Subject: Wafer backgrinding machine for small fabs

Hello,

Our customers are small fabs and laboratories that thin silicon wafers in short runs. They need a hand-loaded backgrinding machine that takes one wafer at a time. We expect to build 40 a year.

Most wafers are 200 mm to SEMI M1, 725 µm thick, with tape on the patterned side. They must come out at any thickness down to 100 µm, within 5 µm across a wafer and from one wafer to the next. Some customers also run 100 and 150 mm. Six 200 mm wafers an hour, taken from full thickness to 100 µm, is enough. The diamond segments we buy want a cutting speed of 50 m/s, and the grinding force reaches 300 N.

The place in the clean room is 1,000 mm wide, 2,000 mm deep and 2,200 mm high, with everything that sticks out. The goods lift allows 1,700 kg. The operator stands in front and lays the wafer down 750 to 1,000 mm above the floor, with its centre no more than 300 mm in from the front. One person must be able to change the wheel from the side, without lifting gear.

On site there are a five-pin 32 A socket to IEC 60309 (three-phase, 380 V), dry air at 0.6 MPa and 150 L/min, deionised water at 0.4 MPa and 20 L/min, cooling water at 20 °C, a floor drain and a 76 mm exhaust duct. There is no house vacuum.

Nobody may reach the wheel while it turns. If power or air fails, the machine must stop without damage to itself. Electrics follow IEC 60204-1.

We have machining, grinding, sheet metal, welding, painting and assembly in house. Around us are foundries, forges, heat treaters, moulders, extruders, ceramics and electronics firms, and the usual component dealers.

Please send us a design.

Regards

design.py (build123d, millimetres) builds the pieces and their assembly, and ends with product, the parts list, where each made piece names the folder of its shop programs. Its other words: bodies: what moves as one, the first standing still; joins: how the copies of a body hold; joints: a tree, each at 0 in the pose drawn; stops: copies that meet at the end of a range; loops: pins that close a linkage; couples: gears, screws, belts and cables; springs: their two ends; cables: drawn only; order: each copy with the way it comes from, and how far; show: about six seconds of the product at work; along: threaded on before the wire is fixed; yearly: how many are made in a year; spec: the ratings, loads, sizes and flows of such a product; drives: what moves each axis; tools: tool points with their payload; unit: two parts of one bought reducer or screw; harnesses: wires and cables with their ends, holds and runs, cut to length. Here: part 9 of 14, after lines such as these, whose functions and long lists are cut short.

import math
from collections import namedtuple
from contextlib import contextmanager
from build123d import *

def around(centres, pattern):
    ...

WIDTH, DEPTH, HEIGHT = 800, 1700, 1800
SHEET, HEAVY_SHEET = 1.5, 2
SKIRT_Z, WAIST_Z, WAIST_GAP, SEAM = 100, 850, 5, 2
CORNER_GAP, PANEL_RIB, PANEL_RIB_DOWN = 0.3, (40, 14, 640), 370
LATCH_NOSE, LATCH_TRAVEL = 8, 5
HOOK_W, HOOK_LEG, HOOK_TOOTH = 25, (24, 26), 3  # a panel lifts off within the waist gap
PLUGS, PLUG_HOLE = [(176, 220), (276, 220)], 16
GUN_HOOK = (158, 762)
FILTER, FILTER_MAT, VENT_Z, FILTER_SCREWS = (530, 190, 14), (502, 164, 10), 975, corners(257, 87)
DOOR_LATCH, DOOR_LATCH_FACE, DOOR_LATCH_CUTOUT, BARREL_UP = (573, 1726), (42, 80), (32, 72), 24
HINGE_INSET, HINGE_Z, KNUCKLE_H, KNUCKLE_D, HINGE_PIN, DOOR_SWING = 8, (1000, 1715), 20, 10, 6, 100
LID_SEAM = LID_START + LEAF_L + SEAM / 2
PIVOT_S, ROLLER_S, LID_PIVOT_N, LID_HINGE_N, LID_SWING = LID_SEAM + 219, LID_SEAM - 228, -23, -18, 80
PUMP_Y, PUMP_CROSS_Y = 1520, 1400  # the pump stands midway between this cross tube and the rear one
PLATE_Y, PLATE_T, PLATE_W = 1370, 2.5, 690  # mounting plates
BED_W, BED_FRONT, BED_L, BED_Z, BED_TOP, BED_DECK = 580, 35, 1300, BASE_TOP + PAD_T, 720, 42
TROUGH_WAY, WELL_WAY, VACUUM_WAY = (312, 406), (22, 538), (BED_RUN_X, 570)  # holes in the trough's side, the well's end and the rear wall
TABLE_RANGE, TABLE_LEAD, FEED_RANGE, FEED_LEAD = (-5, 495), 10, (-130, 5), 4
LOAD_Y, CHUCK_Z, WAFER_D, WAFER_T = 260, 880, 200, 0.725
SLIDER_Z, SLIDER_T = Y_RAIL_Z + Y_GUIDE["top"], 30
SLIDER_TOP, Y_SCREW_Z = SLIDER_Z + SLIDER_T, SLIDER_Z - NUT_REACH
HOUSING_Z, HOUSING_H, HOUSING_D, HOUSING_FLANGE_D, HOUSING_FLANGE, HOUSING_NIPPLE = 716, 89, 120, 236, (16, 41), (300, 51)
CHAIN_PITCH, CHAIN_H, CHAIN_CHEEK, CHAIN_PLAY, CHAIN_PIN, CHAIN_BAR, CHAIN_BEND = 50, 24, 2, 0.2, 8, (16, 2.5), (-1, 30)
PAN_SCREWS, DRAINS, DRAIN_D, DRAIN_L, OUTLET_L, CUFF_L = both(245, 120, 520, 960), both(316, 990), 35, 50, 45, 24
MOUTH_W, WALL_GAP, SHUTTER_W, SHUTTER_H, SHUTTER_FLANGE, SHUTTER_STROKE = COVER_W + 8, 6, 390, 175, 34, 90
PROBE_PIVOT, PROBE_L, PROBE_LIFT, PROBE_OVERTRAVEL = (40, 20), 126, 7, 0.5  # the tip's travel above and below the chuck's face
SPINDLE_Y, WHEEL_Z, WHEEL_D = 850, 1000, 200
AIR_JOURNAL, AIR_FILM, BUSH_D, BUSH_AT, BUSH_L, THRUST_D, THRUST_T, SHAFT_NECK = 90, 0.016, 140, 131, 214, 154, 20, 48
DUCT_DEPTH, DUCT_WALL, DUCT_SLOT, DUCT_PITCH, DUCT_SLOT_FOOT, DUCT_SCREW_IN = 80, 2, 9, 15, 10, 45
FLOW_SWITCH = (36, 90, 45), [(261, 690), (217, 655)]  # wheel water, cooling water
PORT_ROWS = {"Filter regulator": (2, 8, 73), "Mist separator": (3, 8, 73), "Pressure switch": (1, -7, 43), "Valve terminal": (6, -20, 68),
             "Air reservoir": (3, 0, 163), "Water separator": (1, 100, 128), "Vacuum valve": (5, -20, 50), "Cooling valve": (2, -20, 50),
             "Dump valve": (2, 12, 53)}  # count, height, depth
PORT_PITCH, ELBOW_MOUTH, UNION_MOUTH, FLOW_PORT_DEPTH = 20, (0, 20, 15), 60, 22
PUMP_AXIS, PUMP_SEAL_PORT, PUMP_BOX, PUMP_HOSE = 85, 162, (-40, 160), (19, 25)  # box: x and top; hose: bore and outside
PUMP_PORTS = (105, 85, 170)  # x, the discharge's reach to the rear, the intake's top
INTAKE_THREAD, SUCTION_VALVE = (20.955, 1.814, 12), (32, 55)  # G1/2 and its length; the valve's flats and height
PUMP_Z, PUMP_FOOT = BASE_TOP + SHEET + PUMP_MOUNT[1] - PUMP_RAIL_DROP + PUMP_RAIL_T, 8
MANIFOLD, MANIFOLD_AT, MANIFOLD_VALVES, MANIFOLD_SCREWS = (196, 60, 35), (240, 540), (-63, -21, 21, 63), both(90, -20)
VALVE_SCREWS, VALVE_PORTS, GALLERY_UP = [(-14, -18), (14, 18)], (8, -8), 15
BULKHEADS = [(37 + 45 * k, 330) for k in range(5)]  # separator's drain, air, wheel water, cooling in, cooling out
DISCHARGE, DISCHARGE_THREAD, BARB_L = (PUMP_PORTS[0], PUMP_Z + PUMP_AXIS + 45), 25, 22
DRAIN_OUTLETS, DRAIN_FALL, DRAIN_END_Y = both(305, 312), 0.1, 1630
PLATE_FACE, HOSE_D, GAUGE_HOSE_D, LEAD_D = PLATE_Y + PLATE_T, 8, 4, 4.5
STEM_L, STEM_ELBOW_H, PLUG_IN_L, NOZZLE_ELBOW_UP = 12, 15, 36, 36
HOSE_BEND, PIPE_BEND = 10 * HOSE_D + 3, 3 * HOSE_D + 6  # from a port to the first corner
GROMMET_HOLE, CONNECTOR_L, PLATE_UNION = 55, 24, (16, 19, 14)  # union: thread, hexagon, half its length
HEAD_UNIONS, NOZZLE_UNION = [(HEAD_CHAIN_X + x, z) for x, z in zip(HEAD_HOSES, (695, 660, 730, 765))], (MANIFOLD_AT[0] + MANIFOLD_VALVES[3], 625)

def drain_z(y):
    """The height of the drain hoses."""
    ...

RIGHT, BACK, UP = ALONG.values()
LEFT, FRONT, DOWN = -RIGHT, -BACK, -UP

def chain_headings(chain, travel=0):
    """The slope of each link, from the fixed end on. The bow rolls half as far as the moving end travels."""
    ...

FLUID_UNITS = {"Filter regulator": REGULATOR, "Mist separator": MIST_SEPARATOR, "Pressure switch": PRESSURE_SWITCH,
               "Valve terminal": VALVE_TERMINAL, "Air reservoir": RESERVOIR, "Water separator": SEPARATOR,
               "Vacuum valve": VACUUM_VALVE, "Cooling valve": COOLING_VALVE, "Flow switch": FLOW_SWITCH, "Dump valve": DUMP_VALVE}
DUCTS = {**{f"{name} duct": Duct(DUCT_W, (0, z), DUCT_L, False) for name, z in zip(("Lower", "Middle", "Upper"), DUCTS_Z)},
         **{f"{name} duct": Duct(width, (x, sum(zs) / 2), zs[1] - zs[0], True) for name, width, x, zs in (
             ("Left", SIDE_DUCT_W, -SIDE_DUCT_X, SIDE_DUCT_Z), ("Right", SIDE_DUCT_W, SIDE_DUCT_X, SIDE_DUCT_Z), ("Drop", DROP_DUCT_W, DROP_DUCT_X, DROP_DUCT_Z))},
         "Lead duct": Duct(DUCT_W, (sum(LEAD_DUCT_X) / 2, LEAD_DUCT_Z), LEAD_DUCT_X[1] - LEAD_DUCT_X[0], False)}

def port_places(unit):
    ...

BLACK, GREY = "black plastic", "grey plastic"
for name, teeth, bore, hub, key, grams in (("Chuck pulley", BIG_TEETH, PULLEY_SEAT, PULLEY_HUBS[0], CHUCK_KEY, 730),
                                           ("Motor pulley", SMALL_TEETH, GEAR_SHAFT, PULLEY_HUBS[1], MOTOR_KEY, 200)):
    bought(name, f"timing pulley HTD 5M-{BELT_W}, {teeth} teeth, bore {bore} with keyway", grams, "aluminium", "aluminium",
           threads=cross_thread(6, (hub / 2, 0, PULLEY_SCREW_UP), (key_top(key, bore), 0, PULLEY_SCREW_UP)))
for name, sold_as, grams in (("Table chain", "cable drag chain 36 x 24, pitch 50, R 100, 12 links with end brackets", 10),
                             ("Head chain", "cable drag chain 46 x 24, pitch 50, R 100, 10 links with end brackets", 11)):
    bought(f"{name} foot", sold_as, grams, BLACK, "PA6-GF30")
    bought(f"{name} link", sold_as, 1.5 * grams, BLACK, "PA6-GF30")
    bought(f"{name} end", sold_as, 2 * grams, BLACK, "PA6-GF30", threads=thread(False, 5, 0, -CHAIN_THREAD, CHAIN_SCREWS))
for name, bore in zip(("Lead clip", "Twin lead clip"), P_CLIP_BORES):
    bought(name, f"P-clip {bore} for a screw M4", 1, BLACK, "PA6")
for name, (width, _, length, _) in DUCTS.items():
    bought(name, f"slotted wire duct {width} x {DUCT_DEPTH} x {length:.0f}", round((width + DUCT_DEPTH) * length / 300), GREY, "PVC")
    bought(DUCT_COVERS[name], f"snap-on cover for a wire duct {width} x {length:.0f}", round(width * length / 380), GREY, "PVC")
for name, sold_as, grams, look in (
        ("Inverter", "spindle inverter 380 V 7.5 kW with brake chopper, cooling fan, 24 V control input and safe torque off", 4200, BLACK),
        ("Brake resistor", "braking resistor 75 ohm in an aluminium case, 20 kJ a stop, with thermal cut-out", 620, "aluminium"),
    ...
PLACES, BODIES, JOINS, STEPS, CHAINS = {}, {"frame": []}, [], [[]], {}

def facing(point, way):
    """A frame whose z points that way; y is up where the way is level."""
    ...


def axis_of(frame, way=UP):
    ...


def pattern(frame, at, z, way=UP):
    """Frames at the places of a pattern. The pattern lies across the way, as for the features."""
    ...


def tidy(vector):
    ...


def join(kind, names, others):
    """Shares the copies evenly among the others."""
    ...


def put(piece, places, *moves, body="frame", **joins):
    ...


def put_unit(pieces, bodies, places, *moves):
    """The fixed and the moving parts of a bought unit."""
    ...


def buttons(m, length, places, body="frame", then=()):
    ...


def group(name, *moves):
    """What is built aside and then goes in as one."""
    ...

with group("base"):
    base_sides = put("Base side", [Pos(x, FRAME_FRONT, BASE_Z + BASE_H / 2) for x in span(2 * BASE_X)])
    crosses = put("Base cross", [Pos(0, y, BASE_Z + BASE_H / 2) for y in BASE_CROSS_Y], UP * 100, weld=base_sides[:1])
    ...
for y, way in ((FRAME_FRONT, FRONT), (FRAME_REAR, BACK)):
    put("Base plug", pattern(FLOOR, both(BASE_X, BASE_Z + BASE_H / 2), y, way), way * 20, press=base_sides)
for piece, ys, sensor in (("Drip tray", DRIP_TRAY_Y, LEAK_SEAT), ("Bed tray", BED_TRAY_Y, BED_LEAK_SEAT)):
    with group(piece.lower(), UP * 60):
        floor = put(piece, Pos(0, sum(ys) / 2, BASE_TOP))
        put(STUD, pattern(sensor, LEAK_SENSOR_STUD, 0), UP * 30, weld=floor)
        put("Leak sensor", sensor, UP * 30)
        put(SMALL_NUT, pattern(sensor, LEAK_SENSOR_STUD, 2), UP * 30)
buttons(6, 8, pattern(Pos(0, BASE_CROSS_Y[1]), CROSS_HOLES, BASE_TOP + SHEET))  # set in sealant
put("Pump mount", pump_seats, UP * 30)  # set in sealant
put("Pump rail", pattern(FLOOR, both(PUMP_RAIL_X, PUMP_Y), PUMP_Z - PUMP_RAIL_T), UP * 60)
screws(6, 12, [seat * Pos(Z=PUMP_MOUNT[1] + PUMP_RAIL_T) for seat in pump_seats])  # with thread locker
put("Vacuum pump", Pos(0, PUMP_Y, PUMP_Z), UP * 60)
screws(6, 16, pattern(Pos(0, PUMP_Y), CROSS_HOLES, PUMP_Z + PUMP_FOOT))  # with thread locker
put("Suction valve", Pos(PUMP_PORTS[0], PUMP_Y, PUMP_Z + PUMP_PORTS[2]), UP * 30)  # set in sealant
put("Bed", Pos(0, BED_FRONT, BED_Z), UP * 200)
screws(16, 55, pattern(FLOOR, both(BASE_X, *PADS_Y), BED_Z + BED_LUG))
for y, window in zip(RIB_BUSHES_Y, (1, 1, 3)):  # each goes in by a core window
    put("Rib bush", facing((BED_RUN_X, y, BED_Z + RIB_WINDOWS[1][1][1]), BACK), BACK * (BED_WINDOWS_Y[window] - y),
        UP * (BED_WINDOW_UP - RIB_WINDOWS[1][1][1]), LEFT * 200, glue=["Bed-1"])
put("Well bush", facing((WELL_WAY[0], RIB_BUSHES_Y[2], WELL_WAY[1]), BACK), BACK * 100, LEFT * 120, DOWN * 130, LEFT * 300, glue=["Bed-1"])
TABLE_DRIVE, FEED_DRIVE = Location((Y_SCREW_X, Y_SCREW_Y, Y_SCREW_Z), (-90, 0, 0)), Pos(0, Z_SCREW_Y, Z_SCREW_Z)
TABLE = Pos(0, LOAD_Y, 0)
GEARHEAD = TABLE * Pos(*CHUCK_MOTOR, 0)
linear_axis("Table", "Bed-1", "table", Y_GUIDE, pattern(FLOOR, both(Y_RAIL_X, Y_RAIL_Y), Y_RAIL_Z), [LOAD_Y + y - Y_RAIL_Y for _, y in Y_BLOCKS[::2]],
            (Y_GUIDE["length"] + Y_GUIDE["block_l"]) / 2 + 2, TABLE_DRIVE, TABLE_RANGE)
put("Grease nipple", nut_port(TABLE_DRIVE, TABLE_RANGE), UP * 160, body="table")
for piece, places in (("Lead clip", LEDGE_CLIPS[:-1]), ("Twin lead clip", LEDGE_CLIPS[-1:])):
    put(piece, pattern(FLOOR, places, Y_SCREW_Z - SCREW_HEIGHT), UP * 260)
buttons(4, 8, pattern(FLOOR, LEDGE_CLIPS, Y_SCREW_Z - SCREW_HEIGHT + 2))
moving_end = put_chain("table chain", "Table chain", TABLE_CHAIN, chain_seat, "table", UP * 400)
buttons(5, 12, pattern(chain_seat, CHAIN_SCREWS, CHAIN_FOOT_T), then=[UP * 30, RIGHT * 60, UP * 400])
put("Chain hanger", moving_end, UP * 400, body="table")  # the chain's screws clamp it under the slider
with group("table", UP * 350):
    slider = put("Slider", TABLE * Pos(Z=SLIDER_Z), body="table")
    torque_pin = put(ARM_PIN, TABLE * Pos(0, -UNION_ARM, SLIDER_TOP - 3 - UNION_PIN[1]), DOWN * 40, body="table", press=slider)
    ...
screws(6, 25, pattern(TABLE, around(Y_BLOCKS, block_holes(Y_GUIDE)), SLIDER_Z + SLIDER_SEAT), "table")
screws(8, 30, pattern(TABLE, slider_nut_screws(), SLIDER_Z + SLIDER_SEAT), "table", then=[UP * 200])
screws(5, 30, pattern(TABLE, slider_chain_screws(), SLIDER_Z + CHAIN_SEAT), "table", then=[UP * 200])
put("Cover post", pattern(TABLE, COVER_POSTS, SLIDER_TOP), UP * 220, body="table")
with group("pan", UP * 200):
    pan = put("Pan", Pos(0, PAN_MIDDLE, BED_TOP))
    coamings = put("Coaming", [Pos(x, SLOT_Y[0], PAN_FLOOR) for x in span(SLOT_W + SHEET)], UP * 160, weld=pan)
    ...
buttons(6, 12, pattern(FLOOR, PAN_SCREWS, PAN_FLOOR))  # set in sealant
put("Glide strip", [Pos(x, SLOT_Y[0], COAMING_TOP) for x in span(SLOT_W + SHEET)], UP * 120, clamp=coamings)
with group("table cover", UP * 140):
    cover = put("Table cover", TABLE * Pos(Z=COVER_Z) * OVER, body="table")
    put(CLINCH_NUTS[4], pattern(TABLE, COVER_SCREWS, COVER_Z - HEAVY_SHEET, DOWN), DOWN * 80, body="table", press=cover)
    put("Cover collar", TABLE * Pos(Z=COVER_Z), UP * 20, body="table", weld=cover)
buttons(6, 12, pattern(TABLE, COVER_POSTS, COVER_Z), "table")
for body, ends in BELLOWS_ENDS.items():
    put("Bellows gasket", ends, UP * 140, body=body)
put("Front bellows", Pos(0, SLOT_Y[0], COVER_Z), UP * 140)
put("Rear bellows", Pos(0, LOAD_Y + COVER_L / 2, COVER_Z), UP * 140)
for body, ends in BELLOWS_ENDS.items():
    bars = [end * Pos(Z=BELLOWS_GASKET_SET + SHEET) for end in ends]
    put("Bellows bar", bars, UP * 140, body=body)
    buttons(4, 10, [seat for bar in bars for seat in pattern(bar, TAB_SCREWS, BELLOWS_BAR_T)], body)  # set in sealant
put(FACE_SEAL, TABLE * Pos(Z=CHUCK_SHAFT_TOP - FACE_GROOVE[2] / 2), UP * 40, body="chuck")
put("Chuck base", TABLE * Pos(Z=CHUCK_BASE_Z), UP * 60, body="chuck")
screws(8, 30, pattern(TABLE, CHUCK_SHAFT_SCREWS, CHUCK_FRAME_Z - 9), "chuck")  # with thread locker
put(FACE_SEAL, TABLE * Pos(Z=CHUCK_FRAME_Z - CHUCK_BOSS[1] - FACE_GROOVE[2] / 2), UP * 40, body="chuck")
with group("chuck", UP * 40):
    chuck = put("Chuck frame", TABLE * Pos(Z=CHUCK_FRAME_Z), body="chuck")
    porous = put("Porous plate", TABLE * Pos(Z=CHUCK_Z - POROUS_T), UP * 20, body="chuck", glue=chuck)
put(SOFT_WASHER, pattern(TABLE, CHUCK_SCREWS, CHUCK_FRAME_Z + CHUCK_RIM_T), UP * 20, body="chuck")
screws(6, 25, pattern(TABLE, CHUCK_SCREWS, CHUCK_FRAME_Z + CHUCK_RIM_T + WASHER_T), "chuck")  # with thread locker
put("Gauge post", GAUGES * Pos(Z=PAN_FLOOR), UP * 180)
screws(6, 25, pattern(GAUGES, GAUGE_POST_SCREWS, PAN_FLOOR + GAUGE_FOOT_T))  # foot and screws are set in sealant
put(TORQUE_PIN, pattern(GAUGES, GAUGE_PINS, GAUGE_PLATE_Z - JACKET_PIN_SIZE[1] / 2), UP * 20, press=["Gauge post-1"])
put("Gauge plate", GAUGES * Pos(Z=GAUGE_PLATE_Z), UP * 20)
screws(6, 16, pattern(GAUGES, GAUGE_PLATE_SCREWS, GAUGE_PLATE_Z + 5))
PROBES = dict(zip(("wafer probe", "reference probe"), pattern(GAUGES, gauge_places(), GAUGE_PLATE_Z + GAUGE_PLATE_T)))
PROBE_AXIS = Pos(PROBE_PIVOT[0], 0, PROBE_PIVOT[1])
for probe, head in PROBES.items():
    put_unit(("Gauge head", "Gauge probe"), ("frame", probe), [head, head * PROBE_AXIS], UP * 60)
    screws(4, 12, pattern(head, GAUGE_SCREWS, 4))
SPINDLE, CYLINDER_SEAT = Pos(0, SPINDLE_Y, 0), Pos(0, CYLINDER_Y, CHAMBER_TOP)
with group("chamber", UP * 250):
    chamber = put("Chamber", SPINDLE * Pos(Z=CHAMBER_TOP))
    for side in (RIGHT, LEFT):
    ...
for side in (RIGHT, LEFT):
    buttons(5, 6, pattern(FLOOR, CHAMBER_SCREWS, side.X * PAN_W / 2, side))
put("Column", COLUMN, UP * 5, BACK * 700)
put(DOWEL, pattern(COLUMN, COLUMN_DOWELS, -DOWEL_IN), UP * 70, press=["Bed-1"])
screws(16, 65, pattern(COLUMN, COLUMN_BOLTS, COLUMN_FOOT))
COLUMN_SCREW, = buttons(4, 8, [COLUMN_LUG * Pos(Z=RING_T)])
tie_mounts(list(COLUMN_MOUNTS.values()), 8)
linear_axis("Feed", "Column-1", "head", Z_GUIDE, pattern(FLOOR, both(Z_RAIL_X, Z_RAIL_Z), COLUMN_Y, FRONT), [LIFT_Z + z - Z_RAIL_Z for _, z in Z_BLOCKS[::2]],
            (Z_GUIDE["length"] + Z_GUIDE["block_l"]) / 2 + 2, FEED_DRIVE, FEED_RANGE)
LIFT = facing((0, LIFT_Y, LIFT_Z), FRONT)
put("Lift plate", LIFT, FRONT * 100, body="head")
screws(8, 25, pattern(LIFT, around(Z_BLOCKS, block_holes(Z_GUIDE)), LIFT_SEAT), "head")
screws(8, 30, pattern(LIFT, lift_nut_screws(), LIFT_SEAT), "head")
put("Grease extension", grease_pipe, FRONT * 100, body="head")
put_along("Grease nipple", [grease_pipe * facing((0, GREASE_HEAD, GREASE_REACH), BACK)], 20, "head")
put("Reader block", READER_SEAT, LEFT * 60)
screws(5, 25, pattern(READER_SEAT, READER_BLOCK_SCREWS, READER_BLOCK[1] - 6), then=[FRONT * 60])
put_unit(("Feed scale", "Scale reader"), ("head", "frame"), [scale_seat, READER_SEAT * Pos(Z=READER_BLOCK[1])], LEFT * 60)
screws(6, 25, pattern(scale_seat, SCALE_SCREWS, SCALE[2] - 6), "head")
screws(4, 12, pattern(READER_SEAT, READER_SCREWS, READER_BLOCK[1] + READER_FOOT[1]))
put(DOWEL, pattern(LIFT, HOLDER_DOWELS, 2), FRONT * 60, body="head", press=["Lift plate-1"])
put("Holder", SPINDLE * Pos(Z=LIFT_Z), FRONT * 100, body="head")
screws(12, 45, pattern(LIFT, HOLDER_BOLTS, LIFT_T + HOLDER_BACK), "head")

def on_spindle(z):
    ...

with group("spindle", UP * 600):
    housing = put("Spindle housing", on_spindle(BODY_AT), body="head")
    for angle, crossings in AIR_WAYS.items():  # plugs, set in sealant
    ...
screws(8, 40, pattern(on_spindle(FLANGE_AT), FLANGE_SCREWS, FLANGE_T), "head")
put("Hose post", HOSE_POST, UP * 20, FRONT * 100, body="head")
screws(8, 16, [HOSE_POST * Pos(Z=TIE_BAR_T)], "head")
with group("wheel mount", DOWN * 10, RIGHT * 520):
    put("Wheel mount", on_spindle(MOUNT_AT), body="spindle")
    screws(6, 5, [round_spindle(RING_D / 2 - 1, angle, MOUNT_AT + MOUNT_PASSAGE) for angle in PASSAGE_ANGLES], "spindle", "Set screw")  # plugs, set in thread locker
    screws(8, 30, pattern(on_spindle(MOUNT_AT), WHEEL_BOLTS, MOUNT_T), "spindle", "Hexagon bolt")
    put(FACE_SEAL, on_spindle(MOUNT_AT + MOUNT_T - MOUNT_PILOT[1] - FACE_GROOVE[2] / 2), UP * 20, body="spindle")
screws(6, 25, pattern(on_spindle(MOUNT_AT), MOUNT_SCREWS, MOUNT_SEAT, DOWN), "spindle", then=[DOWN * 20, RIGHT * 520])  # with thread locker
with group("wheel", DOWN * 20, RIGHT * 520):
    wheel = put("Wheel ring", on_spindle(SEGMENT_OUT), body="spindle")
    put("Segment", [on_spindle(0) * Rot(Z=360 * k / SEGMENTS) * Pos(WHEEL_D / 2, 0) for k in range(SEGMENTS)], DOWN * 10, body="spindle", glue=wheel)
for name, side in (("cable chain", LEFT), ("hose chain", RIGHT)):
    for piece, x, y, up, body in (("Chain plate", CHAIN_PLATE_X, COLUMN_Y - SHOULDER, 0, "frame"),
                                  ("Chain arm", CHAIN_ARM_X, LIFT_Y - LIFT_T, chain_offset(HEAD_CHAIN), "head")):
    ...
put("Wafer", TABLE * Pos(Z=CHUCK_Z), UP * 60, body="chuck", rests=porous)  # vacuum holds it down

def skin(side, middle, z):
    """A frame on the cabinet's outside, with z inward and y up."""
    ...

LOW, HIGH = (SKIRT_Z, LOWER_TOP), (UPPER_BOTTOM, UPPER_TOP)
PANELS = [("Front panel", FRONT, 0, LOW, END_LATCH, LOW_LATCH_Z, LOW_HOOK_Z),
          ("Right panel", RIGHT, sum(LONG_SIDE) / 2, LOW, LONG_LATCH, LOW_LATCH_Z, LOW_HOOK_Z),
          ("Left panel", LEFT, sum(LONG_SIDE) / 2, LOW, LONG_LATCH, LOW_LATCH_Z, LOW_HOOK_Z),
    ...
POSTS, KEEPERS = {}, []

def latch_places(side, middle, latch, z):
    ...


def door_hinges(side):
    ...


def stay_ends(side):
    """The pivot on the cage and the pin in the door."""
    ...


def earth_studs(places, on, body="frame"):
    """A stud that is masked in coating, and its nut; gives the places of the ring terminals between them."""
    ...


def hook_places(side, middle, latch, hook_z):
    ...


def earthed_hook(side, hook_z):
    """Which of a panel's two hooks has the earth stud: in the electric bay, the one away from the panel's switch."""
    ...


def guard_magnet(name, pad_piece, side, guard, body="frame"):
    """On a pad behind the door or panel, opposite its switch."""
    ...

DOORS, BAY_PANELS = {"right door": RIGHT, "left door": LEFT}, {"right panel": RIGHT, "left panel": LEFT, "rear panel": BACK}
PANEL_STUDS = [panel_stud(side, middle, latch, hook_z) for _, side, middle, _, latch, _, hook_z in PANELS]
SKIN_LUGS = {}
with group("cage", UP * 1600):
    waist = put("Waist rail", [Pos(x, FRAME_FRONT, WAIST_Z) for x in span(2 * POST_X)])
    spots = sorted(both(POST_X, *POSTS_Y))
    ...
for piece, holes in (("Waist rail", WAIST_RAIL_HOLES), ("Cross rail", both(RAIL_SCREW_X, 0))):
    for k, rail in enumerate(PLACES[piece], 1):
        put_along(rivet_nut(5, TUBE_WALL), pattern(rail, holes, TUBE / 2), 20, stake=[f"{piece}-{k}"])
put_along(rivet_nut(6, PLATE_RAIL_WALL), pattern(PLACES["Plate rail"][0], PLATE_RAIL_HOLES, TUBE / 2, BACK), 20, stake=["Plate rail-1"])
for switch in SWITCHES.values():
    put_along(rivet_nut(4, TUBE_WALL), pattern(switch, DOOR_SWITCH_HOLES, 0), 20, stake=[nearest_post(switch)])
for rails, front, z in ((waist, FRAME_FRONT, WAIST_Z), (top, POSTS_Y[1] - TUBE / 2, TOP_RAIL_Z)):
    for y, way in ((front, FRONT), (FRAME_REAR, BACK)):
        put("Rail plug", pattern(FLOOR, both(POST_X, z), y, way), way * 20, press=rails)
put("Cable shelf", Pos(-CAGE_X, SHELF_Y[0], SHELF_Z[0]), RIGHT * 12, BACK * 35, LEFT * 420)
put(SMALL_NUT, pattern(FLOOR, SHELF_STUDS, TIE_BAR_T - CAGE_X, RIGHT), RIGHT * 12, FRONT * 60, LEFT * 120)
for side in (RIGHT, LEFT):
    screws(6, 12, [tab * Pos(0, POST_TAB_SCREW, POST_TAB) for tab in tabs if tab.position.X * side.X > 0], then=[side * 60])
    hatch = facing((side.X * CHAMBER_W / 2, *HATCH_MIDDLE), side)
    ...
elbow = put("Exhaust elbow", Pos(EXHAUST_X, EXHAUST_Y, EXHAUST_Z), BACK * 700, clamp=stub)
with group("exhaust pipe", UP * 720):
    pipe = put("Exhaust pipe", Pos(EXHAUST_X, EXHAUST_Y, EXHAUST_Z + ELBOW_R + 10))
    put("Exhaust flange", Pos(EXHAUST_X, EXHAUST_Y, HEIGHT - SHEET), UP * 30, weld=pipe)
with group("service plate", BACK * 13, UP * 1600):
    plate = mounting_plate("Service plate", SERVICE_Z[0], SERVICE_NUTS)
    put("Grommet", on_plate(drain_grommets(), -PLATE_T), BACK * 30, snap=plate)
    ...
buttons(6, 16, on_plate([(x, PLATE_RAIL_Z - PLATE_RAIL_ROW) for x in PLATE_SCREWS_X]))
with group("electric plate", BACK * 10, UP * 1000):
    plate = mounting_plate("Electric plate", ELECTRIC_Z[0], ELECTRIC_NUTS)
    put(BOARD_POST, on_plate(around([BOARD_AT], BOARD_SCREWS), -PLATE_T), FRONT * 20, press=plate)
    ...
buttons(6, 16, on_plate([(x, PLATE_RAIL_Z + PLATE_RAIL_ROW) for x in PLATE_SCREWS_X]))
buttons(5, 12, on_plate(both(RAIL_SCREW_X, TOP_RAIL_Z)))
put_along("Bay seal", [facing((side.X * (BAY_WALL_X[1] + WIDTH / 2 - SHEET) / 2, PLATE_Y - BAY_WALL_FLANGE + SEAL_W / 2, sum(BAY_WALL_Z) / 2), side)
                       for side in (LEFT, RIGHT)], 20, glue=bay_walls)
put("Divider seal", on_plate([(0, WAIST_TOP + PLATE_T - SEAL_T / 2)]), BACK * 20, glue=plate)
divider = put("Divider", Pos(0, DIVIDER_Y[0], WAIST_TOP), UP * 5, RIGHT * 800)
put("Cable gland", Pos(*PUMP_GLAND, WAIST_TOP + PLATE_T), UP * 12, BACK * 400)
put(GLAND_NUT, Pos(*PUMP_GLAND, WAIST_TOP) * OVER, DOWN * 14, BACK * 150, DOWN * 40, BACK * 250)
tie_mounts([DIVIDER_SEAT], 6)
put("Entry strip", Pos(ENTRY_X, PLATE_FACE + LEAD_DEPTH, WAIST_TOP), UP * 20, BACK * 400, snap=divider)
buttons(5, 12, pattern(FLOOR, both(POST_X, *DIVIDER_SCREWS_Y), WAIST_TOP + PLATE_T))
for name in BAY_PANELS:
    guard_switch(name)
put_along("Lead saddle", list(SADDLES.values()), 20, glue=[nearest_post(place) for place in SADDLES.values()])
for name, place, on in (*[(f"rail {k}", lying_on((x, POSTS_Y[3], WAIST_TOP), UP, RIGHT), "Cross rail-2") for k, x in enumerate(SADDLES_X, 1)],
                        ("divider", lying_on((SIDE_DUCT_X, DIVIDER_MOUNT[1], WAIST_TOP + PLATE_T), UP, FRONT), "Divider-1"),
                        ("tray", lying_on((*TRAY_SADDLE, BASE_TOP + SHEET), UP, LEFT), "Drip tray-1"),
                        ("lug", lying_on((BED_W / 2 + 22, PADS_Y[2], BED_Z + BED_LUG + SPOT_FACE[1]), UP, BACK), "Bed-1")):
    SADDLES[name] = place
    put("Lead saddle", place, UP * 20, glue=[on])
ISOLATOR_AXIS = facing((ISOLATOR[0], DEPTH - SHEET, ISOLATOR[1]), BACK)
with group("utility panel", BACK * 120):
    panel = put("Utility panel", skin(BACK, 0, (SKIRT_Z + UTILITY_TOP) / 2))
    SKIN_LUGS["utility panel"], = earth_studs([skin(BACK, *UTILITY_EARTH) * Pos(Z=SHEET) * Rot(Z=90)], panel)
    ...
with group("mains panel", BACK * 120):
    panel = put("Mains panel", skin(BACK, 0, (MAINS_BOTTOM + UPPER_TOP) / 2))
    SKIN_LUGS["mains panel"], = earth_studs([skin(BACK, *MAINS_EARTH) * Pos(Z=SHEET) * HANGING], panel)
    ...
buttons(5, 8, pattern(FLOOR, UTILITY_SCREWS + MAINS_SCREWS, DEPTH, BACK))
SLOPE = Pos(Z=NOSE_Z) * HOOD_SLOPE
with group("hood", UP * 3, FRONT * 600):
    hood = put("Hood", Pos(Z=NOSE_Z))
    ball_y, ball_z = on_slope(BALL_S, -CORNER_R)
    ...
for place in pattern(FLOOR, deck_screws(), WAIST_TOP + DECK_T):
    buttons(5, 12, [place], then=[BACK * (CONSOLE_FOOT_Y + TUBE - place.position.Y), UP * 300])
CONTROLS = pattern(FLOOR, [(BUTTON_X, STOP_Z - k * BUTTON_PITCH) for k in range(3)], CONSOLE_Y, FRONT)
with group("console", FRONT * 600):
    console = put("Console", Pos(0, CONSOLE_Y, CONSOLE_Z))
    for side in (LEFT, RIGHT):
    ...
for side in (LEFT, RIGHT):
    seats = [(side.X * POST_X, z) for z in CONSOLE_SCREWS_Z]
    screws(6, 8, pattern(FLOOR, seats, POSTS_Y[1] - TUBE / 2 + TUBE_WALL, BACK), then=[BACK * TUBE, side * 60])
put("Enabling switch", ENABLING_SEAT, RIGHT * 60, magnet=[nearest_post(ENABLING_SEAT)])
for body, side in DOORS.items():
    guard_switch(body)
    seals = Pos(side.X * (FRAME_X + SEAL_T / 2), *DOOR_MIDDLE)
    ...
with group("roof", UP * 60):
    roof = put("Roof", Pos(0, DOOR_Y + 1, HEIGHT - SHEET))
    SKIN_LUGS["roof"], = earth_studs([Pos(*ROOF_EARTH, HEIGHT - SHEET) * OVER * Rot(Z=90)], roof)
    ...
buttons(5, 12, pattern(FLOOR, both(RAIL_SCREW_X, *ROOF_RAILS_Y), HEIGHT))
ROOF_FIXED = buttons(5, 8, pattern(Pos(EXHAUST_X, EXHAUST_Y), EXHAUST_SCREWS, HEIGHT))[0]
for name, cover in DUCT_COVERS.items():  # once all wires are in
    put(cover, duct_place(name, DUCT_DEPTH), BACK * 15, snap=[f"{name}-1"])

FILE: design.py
# Lift-off panels; each comes off the finished machine by itself
for k, (piece, side, middle, heights, latch, latch_z, hook_z) in reversed(list(enumerate(PANELS))):
    with group(f"panel {k + 1}", UP * (HOOK_TOOTH + 0.5), side * 60):
        panel = put(piece, skin(side, middle, sum(heights) / 2))
        hooks = put("Panel hook", hook_places(side, middle, latch, hook_z), side * -30, weld=panel)  # spot welds
        if "side" not in piece and heights == LOW:
            put("Panel rib", skin(side, middle, heights[1] - PANEL_RIB_DOWN) * Pos(Z=SHEET), side * -30, weld=panel)  # spot welds
        if piece == "Right panel":
            put("Gun hook", facing((WIDTH / 2, *GUN_HOOK), RIGHT), RIGHT * 20, weld=panel)
        SKIN_LUGS[f"panel {k + 1}"], = earth_studs([PANEL_STUDS[k]], [hooks[earthed_hook(side, hook_z)]])
        if hook_z > WAIST_Z:
            guard_magnet(next(name for name, way in BAY_PANELS.items() if way == side), "Panel pad", side, panel)
        if piece == "Upper rear panel":
            put_unit(("Filter frame", "Filter mat"), ("frame", "frame"), skin(BACK, 0, VENT_Z) * Pos(Z=SHEET), FRONT * 30)
            buttons(4, 10, pattern(skin(BACK, 0, VENT_Z), FILTER_SCREWS, 0, DOWN))
        if piece == "Right panel":
            put("Hole plug", [skin(RIGHT, *plug) for plug in PLUGS], RIGHT * 30, snap=panel)
    for place, catch in zip(latch_places(side, middle, latch, latch_z), KEEPERS[k]):  # each goes in drawn back, and springs forward as it seats
        name = put("Locking latch" if hook_z > WAIST_Z else "Panel latch", place, axis_of(place, LEFT) * LATCH_TRAVEL + side, side * 50, snap=panel)
        join("snap", name, [catch])


# ---------------------------------------------------------------- Motion
def joint(name, kind, on, moves, frame, way, travel=None, **words):
    return {"name": name, "type": kind, "on": on, "moves": moves, "at": tidy(frame.position), "axis": tidy(way),
            **({"range": list(travel)} if travel else {}), **words}


def stop(name, at, *between):
    return {"joint": name, "at": at, "between": list(between)}


def drive(name, by, rated, peak, speed, brake=False):
    return {"joint": name, "by": by, "rated": round(rated, 2), "peak": round(peak, 2), "speed": speed, "brake": brake}


def thrust(torque, lead):
    """Newtons from a ball screw of 90% efficiency."""
    return 0.9 * 2000 * math.pi * torque / lead


def chain_bends(sizes, travel=0):
    headings = chain_headings(sizes, travel)
    return [b - a for a, b in zip([0, *headings], headings)]


def chain_joints(chain):
    """Each link turns from straight to the chain's least radius."""
    return [joint(link, "hinge", on, link, pin, axis_of(pin, RIGHT), tidy(end - bend for end in CHAIN_BEND), limp=True)
            for on, link, pin, bend in zip(chain.bodies, chain.bodies[1:], chain.pins, chain_bends(chain.sizes))]


def chain_loop(chain):
    return {"between": chain.bodies[-2:], "at": tidy(chain.pins[-1].position), "axis": tidy(RIGHT)}


def chain_pose(name, travel):
    """Its joints after that travel. Two are left out: they follow from the moving end."""
    sizes, bodies, *_ = CHAINS[name]
    straight = sizes["fixed"] + sizes["bow"]
    return {bodies[k + 1]: round(now - drawn, 3) for k, (drawn, now) in enumerate(zip(chain_bends(sizes), chain_bends(sizes, travel)))
            if k not in (straight - 3, straight)}


def traverse(axis, seconds, moves):
    """Joints move from one value to another, while the axis's chains roll on from link to link."""
    start, end = map(abs, moves[axis])
    marks = sorted({start, end, *range(0, int(start + end), 2 * CHAIN_PITCH)}, reverse=start > end)
    for a, b in zip(marks, marks[1:]):
        move = {name: round(first + (last - first) * (b - start) / (end - start), 3) for name, (first, last) in moves.items()}
        for name in AXIS_CHAINS[axis]:
            move.update(chain_pose(name, b))
        yield {"move": move, "seconds": round(seconds * (b - a) / (end - start), 3), "steady": True}


AXIS_CHAINS = {"table": ["table chain"], "feed": ["cable chain", "hose chain"]}
*PROBE_SWING, PROBE_END = [round(math.degrees(math.asin(lift / PROBE_L)), 2) for lift in (PROBE_LIFT - WAFER_T, PROBE_LIFT, PROBE_LIFT + PROBE_OVERTRAVEL)]
GRIND_FEED = CHUCK_Z + WAFER_T - WHEEL_Z
JOINTS = [
    joint("table", "slide", "frame", "table", TABLE * Pos(Z=SLIDER_Z), BACK, TABLE_RANGE),
    joint("table screw", "hinge", "frame", "table screw", TABLE_DRIVE, BACK),
    joint("chuck", "hinge", "table", "chuck", TABLE * Pos(Z=HOUSING_Z), UP),
    joint("chuck motor", "hinge", "table", "chuck motor", GEARHEAD * Pos(Z=SLIDER_TOP), UP),
    joint("feed", "slide", "frame", "head", LIFT, UP, FEED_RANGE),
    joint("feed screw", "hinge", "frame", "feed screw", FEED_DRIVE, UP),
    joint("spindle", "hinge", "head", "spindle", on_spindle(BUSH_AT), UP),
    *[joint(probe, "hinge", "frame", probe, head * PROBE_AXIS, BACK, (0, PROBE_END)) for probe, head in PROBES.items()],
    joint("shutter", "slide", "frame", "shutter", CYLINDER_SEAT, DOWN, (0, SHUTTER_STROKE)),
    joint("lid", "hinge", "frame", "rear leaf", SLOPE * Pos(0, PIVOT_S, LID_PIVOT_N), LEFT, (0, LID_SWING),
          holds_by=["Lid pivot case-1", "Lid pivot shaft-1"]),
    joint("lid fold", "hinge", "rear leaf", "front leaf", SLOPE * Pos(0, LID_SEAM, LID_HINGE_N), RIGHT),
    *[joint(door, "hinge", "frame", door, door_hinges(side)[0], UP * side.X, (0, DOOR_SWING), after={door + " latch": 90})
      for door, side in DOORS.items()],
    *[joint(door + " stay", "hinge", "frame", door + " stay", Pos(stay_ends(side)[0]), UP) for door, side in DOORS.items()],
    *[joint(door + " latch", "hinge", door, door + " latch", skin(side, *DOOR_LATCH) * Pos(0, BARREL_UP), LEFT, (0, 90),
            holds_by=[f"Door latch case-{k}", f"Door latch plug-{k}"]) for k, (door, side) in enumerate(DOORS.items(), 1)],
    joint("stop button", "slide", "frame", "stop button", CONTROLS[0], BACK, (0, 4), holds_by=["Stop case-1", "Stop button-1"]),
    joint("start button", "slide", "frame", "start button", CONTROLS[1], BACK, (0, 3)),
    joint("selector", "hinge", "frame", "selector", CONTROLS[2], BACK, (0, 90), holds_by=["Selector case-1", "Selector knob-1"]),
    joint("isolator", "hinge", "frame", "isolator", ISOLATOR_AXIS, BACK, (0, 90), holds_by=["Isolator case-1", "Isolator knob-1"]),
    *[link for chain in CHAINS.values() for link in chain_joints(chain)]]
STOPS = [stop("table", TABLE_RANGE[1], "Table nut-1", "Buffer-1"), stop("table", TABLE_RANGE[0], "Table nut-1", "Buffer-2"),
         stop("feed", FEED_RANGE[1], "Feed nut-1", "Buffer-3"), stop("feed", FEED_RANGE[0], "Feed nut-1", "Buffer-4"),
         stop("lid", 0, "Lid bumper-1", "Right track-1"), stop("lid", LID_SWING, "Lid roller-1", "Lid pivot case-1"),
         stop("right door", DOOR_SWING, "Stay bar-1", "Shoulder screw-2"), stop("left door", DOOR_SWING, "Stay bar-2", "Shoulder screw-4")]
DRIVES = [drive("table", ["Table motor case-1", "Table motor shaft-1"], thrust(1.27, TABLE_LEAD), thrust(3.8, TABLE_LEAD), 200),
          drive("feed", ["Feed motor case-1", "Feed motor shaft-1"], thrust(2.39, FEED_LEAD), thrust(7.1, FEED_LEAD), 5, brake=True),
          drive("chuck", ["Chuck motor case-1", "Chuck motor shaft-1"], 22, 65, 6 * 300),  # 2.39 N m through 5:1 and 2:1
          drive("spindle", ["Stator-1", "Rotor-1"], 17.5, 26, 6 * 6000),
          drive("shutter", ["Shutter cylinder-1", "Shutter rod-1"], 35, 55, 200, brake=True),  # 0.35 MPa, lifting and closing; with its weight it closes with 68 N
          *[drive(probe, [f"Gauge head-{k}", f"Gauge probe-{k}"], 0.15, 0.25, 10) for k, probe in enumerate(PROBES, 1)]]

# ---------------------------------------------------------------- Steel pipes and drains
Corner = namedtuple("Corner", "x y z")  # a way is a list of corners
BULKHEAD_Y = DEPTH - 26


def rounded(way, radius):
    """Straight runs and round bends: the point and the heading at each end of each straight."""
    way = [Vector(*corner) for corner in way]
    way = [way[0], *[b for a, b in zip(way, way[1:]) if (b - a).length > 0.01]]
    way = [way[0], *[b for a, b, c in zip(way, way[1:], way[2:]) if (b - a).get_angle(c - b) > 0.01], way[-1]]
    legs = [b - a for a, b in zip(way, way[1:])]
    tangents = [0, *[radius * math.tan(math.radians(a.get_angle(b)) / 2) for a, b in zip(legs, legs[1:])], 0]
    shares = [1, *[min(1, (leg.length - 0.5) / max(1, a + b)) for leg, a, b in zip(legs, tangents, tangents[1:])], 1]
    return [(way[end] + leg.normalized() * sign * tangents[end] * min(shares[end:end + 2]), leg.normalized())
            for k, leg in enumerate(legs) for end, sign in ((k, 1), (k + 1, -1))]


def line(d, finish, radius, *way):
    return {"d": d, "finish": finish, "through": [["frame", tidy(point), tidy(heading)] for point, heading in rounded(way, radius)]}


def steel_pipe(*way):
    """A groove is rolled near each end, in which the fitting's collet holds."""
    return line(HOSE_D, "stainless steel", 3 * HOSE_D, *way)


def pump_hoses():
    """Intake and discharge, each on its barbs under band clips. Both are soft, so that the pump's mounts work."""
    (x, reach, top), d = PUMP_PORTS, PUMP_HOSE[1]
    return [line(d, "yellow plastic", 0, (x, PUMP_Y, port("Water separator", 0).z - 15), (x, PUMP_Y, PUMP_Z + top + SUCTION_VALVE[1])),
            line(d, GREY, 0, *[(x, y, DISCHARGE[1]) for y in (PUMP_Y + reach - BARB_L, DEPTH - 12)])]


def point_on(frame, *at):
    return Corner(*(frame * Pos(*at)).position)


def off_plate(x, depth, z):
    return Corner(x, PLATE_FACE + depth, z)


def round_about(start, end, y):
    """Along y from its start, then upright, then across, and along y to its end."""
    return start, start._replace(y=y), (start.x, y, end.z), end._replace(y=y), end


def port(unit, n, k=0):
    """The mouth of a push-in port of a unit on the service plate."""
    x, z = around([FLUID_UNITS[unit][1][k]], port_places(unit))[n]
    return off_plate(x, PORT_ROWS[unit][2], z)


def union_mouth(place, side=1):
    return off_plate(place[0], side * PLATE_UNION[2], place[1])


def valve_outlet(k):
    return off_plate(MANIFOLD_AT[0] + MANIFOLD_VALVES[k], GALLERY_UP + ELBOW_MOUTH[1], MANIFOLD_AT[1] - MANIFOLD[1] / 2 - ELBOW_MOUTH[2])


def into_flow_switch(k, up):
    x, z = FLOW_SWITCH[1][k]
    return [off_plate(x, FLOW_PORT_DEPTH, z + up * (FLOW_SWITCH[0][1] / 2 + out)) for out in (PIPE_BEND, 0)]


def plugged(mouth):
    """The mouth of what is plugged into a port."""
    return mouth._replace(y=mouth.y + PLUG_IN_L)


def pipe_run(start, end, *onward, depth=None):
    return steel_pipe(*round_about(start, end, PLATE_FACE + depth if depth else max(start.y, end.y) + PIPE_BEND), *onward)

def supply_pipe(k, *way):
    """From a bulkhead fitting of the utility panel."""
    x, z = BULKHEADS[k]
    return pipe_run(Corner(x, BULKHEAD_Y, z), *way, depth=BULKHEAD_Y - PIPE_BEND - PLATE_FACE)


PIPES = [
    # Deionised water: supply, back-flush of the chuck, wheel, nozzle
    supply_pipe(2, off_plate(MANIFOLD_AT[0] - MANIFOLD[0] / 2 - ELBOW_MOUTH[2], GALLERY_UP + ELBOW_MOUTH[1], MANIFOLD_AT[1] + VALVE_PORTS[0])),
    pipe_run(valve_outlet(0), plugged(port("Vacuum valve", 4)), depth=125),
    pipe_run(valve_outlet(2), *into_flow_switch(0, -1), depth=125),
    pipe_run(union_mouth(HEAD_UNIONS[3]), *into_flow_switch(0, 1), depth=100),
    pipe_run(valve_outlet(3), union_mouth(NOZZLE_UNION), depth=125),
    # Cooling water
    supply_pipe(3, port("Cooling valve", 0)),
    pipe_run(port("Cooling valve", 1), union_mouth(HEAD_UNIONS[0]), depth=185),
    pipe_run(plugged(union_mouth(HEAD_UNIONS[2])), *into_flow_switch(1, 1), depth=100),
    supply_pipe(4, *into_flow_switch(1, -1)),
    # Air: supply and bearing; gauges, shutter and blow-off draw ahead of the reservoir's check valve, through the dump valve and its regulator
    supply_pipe(1, port("Filter regulator", 1)),
    pipe_run(port("Filter regulator", 0), port("Mist separator", 2)),
    pipe_run(port("Mist separator", 1), port("Air reservoir", 2)),
    pipe_run(port("Air reservoir", 1), union_mouth(HEAD_UNIONS[1]), depth=215),
    pipe_run(port("Air reservoir", 0), port("Pressure switch", 0)),
    pipe_run(port("Mist separator", 0), port("Dump valve", 1), depth=110),
    pipe_run(port("Valve terminal", 4), plugged(port("Dump valve", 0)), depth=150),
    pipe_run(plugged(port("Valve terminal", 5)), plugged(port("Vacuum valve", 0))),
    # Vacuum: chuck and its switch, valve, separator
    pipe_run(port("Vacuum valve", 3), union_mouth(VACUUM_WAY), depth=175),
    pipe_run(port("Pressure switch", 0, 1), port("Vacuum valve", 1), depth=160),
    pipe_run(port("Water separator", 0), port("Vacuum valve", 2)),
    *pump_hoses(),
    # Drains, which fall all the way
    *[line(DRAIN_D + 6, GREY, 150, (x, y, BED_TOP - 25), (x, y, drain_z(y)), (x, BED_FRONT + BED_L - 15, drain_z(BED_FRONT + BED_L - 15)),
           (out, PLATE_Y, drain_z(PLATE_Y)), (out, DRAIN_END_Y, z), (out, DEPTH - 25, z)) for (x, y), (out, z) in zip(DRAINS, DRAIN_OUTLETS)]]

# ---------------------------------------------------------------- How a harness is laid out
# An end is named "unit/socket:pins", or "unit:pins" for its terminals. A run goes from end or hold to end or hold, by corners.
UNITS = {"inlet": "Mains inlet-1", "Q0": "Isolator case-1", "Q1": "Main breaker-1", "Q2": "Motor protector-1", "filter": "Line filter-1", "PE": "Earth bar-1",
         "X1": "Mains terminals-1", "X2": "Power terminals-1", "X3": "Field terminals-1", "F4": "Fuse module-1", "supply": "Power supply-1",
         "buffer": "Supply buffer-1", "inverter": "Inverter-1", "resistor": "Brake resistor-1", "computer": "Computer-1", "PLC": "Motion controller-1",
         "relay": "Safety relay-1", "board": "Interface board-1", "amplifier": "Gauge amplifier-1", "screen": "Touchscreen-1", "light": "Light base-1",
         "stop": "Stop case-1", "start": "Start case-1", "key": "Selector case-1", "grip": "Enabling switch-1", "lock": "Lid lock-1",
         "spindle": "Spindle socket-1", "stator": "Stator winding-1", "pump": "Vacuum pump-1", "reader": "Scale reader-1", "cylinder": "Shutter cylinder-1",
         "valves": "Valve terminal-1", "dump": "Dump valve-1", "separator": "Water separator-1", "vacuum valve": "Vacuum valve-1", "cooling valve": "Cooling valve-1",
         **{f"{axis} motor": f"{axis.capitalize()} motor case-1" for axis in ("table", "chuck", "feed")},
         **{name: f"{piece}-{k}" for piece, names in (
             ("Contactor", "K1, K2, K3"), ("Branch breaker", "F1, F2, F3"), ("Servo drive", "table drive, chuck drive, feed drive"),
             ("Limit sensor", "front limit, rear limit, lower limit, upper limit"), ("Speed sensor", "speed 1, speed 2"), ("Gauge head", "gauge 1, gauge 2"),
             ("Door switch", ", ".join([*BAY_PANELS, *DOORS])), ("Fan", "fan 1, fan 2"), ("Leak sensor", "bay leak, bed leak"),
             ("Water valve", "nozzle valve, wheel valve, seal valve, rinse valve"), ("Flow switch", "wheel flow, cooling flow"),
             ("Pressure switch", "air switch, vacuum switch")) for k, name in enumerate(names.split(", "), 1)}}
Stock = namedtuple("Stock", "kind d bend colours", defaults=("",))  # bend: its least inner radius at rest, in diameters
End = namedtuple("End", "copy at out reach words")  # reach: how far from at the free length starts
Hold = namedtuple("Hold", "kind copy at along normal")  # a tied bundle lies on the face at that place, with this normal
Step = namedtuple("Step", "x y z", defaults=3 * (None,))  # a corner that keeps the other coordinates of the one before
NEXT = "next"  # in a step: as at the run's next end or hold
WIRE_D = {0.5: 1.72, 0.75: 2.33, 1.5: 2.99, 2.5: 3.66, 4: 4.2, 6: 4.78}  # by mm2
WIRE_COLOURS = {"L1": "brown", "L2": "black", "L3": "grey", "U": "brown", "V": "black", "W": "grey", "N": "blue", "PE": "green-yellow", "0V": "white"}
SENSOR_COLOURS = dict(zip("123456", "brown white blue black grey pink".split()))  # by pin, IEC 60947-5-2
DIN_47100, MOTOR_COLOURS = "white brown green yellow grey pink blue red", "brown black grey green-yellow white red"
FORK_PITCH, SLOT_BUNDLE = 3 * DUCT_PITCH, DUCT_SLOT - 1.5  # in a duct; a thicker branch leaves where a finger is snapped off
SUPPLE_D = 6  # a thinner cable without a screen stays as it is bent
HARNESSES = []


def place_of(copy):
    piece, k = copy.rsplit("-", 1)
    return PLACES[piece][int(k) - 1]


def copy_at(piece, place):
    return f"{piece}-{PLACES[piece].index(place) + 1}"


def put_in(steps):
    return [name for entry in steps for name in (put_in(entry["steps"]) if "steps" in entry else entry["put"])]


def hold(kind, copy, at, along, normal=(0, 0, 0)):
    return Hold(kind, copy, *[tuple(tidy(Vector(*vector))) for vector in (at, along, normal)])


def fork(at, along):
    return hold("fork", None, at, along)


def tie(piece, place, at, along=BACK, normal=UP):
    return hold("tie", copy_at(piece, place), point_on(place, at), axis_of(place, along), axis_of(place, normal))


def grip(piece, place, at, along=UP):
    return hold("by", copy_at(piece, place), point_on(place, at), axis_of(place, along))


def bundle_d(stocks):
    sizes = sorted(stock.d for stock in stocks)
    return max(sum(sizes[-2:]), 1.2 * math.hypot(*sizes) * (len(sizes) > 2))


def least_radius(stocks):
    return max(0.7 * bundle_d(stocks), *[stock.bend * stock.d for stock in stocks]) + bundle_d(stocks) / 2


def springy(stocks):
    return any(stock.bend > 3 or stock.d > SUPPLE_D for stock in stocks)


def led_in(way, first, last, radius):
    """Adds the corners by which a way leaves both its stops straight; without other corners, it is two even bends."""
    def corner(start, heading, onward):
        leg = onward - start
        return [start + heading * max(leg.dot(heading) / 3, min(leg.length / 2, radius))] * (leg.get_angle(heading) > 0.1)

    chord, turn = way[-1] - way[0], first - last
    if len(way) == 2 and max(chord.get_angle(first), chord.get_angle(-last)) > 0.1:
        reach = chord.dot(chord) / (chord.dot(turn) + math.sqrt(chord.dot(turn) ** 2 + (4 - turn.dot(turn)) * chord.dot(chord)))
        return [way[0], way[0] + first * reach, way[1] + last * reach, way[1]]
    return [way[0], *corner(way[0], first, way[1]), *way[1:-1], *corner(way[-1], last, way[-2]), way[-1]]


def led_by(way, radius):
    """The points by which the fitter leads a line round its corners, and its length."""
    marks, points, length = rounded(way, radius), [], 0
    for (a, before), (b, after) in zip(marks, marks[1:]):
        half, chord = math.radians(before.get_angle(after)) / 2, (b - a).length
        length += chord * half / math.sin(half) if half > 0.01 else chord
        if half > 0.3:
            points.append((a + b) / 2 + (before - after).normalized() * chord / 2 * math.tan(half / 2))
        if chord > 3:
            points.append(b)
    return [point for point in points if min((point - marks[k][0]).length for k in (0, -1)) > 3], length


def duct_round(way):
    """The duct that holds most of a way, if one does."""
    points = [a + (b - a) * k / (b - a).length for a, b in zip(way, way[1:]) for k in range(int((b - a).length))]
    for name, (width, (x, z), length, upright) in DUCTS.items():
        w, h = (width, length) if upright else (length, width)
        if sum(abs(point.X - x) < w / 2 and abs(point.Z - z) < h / 2 and point.Y - PLATE_FACE < DUCT_DEPTH for point in points) > 0.55 * len(points):
            return f"{name}-1"
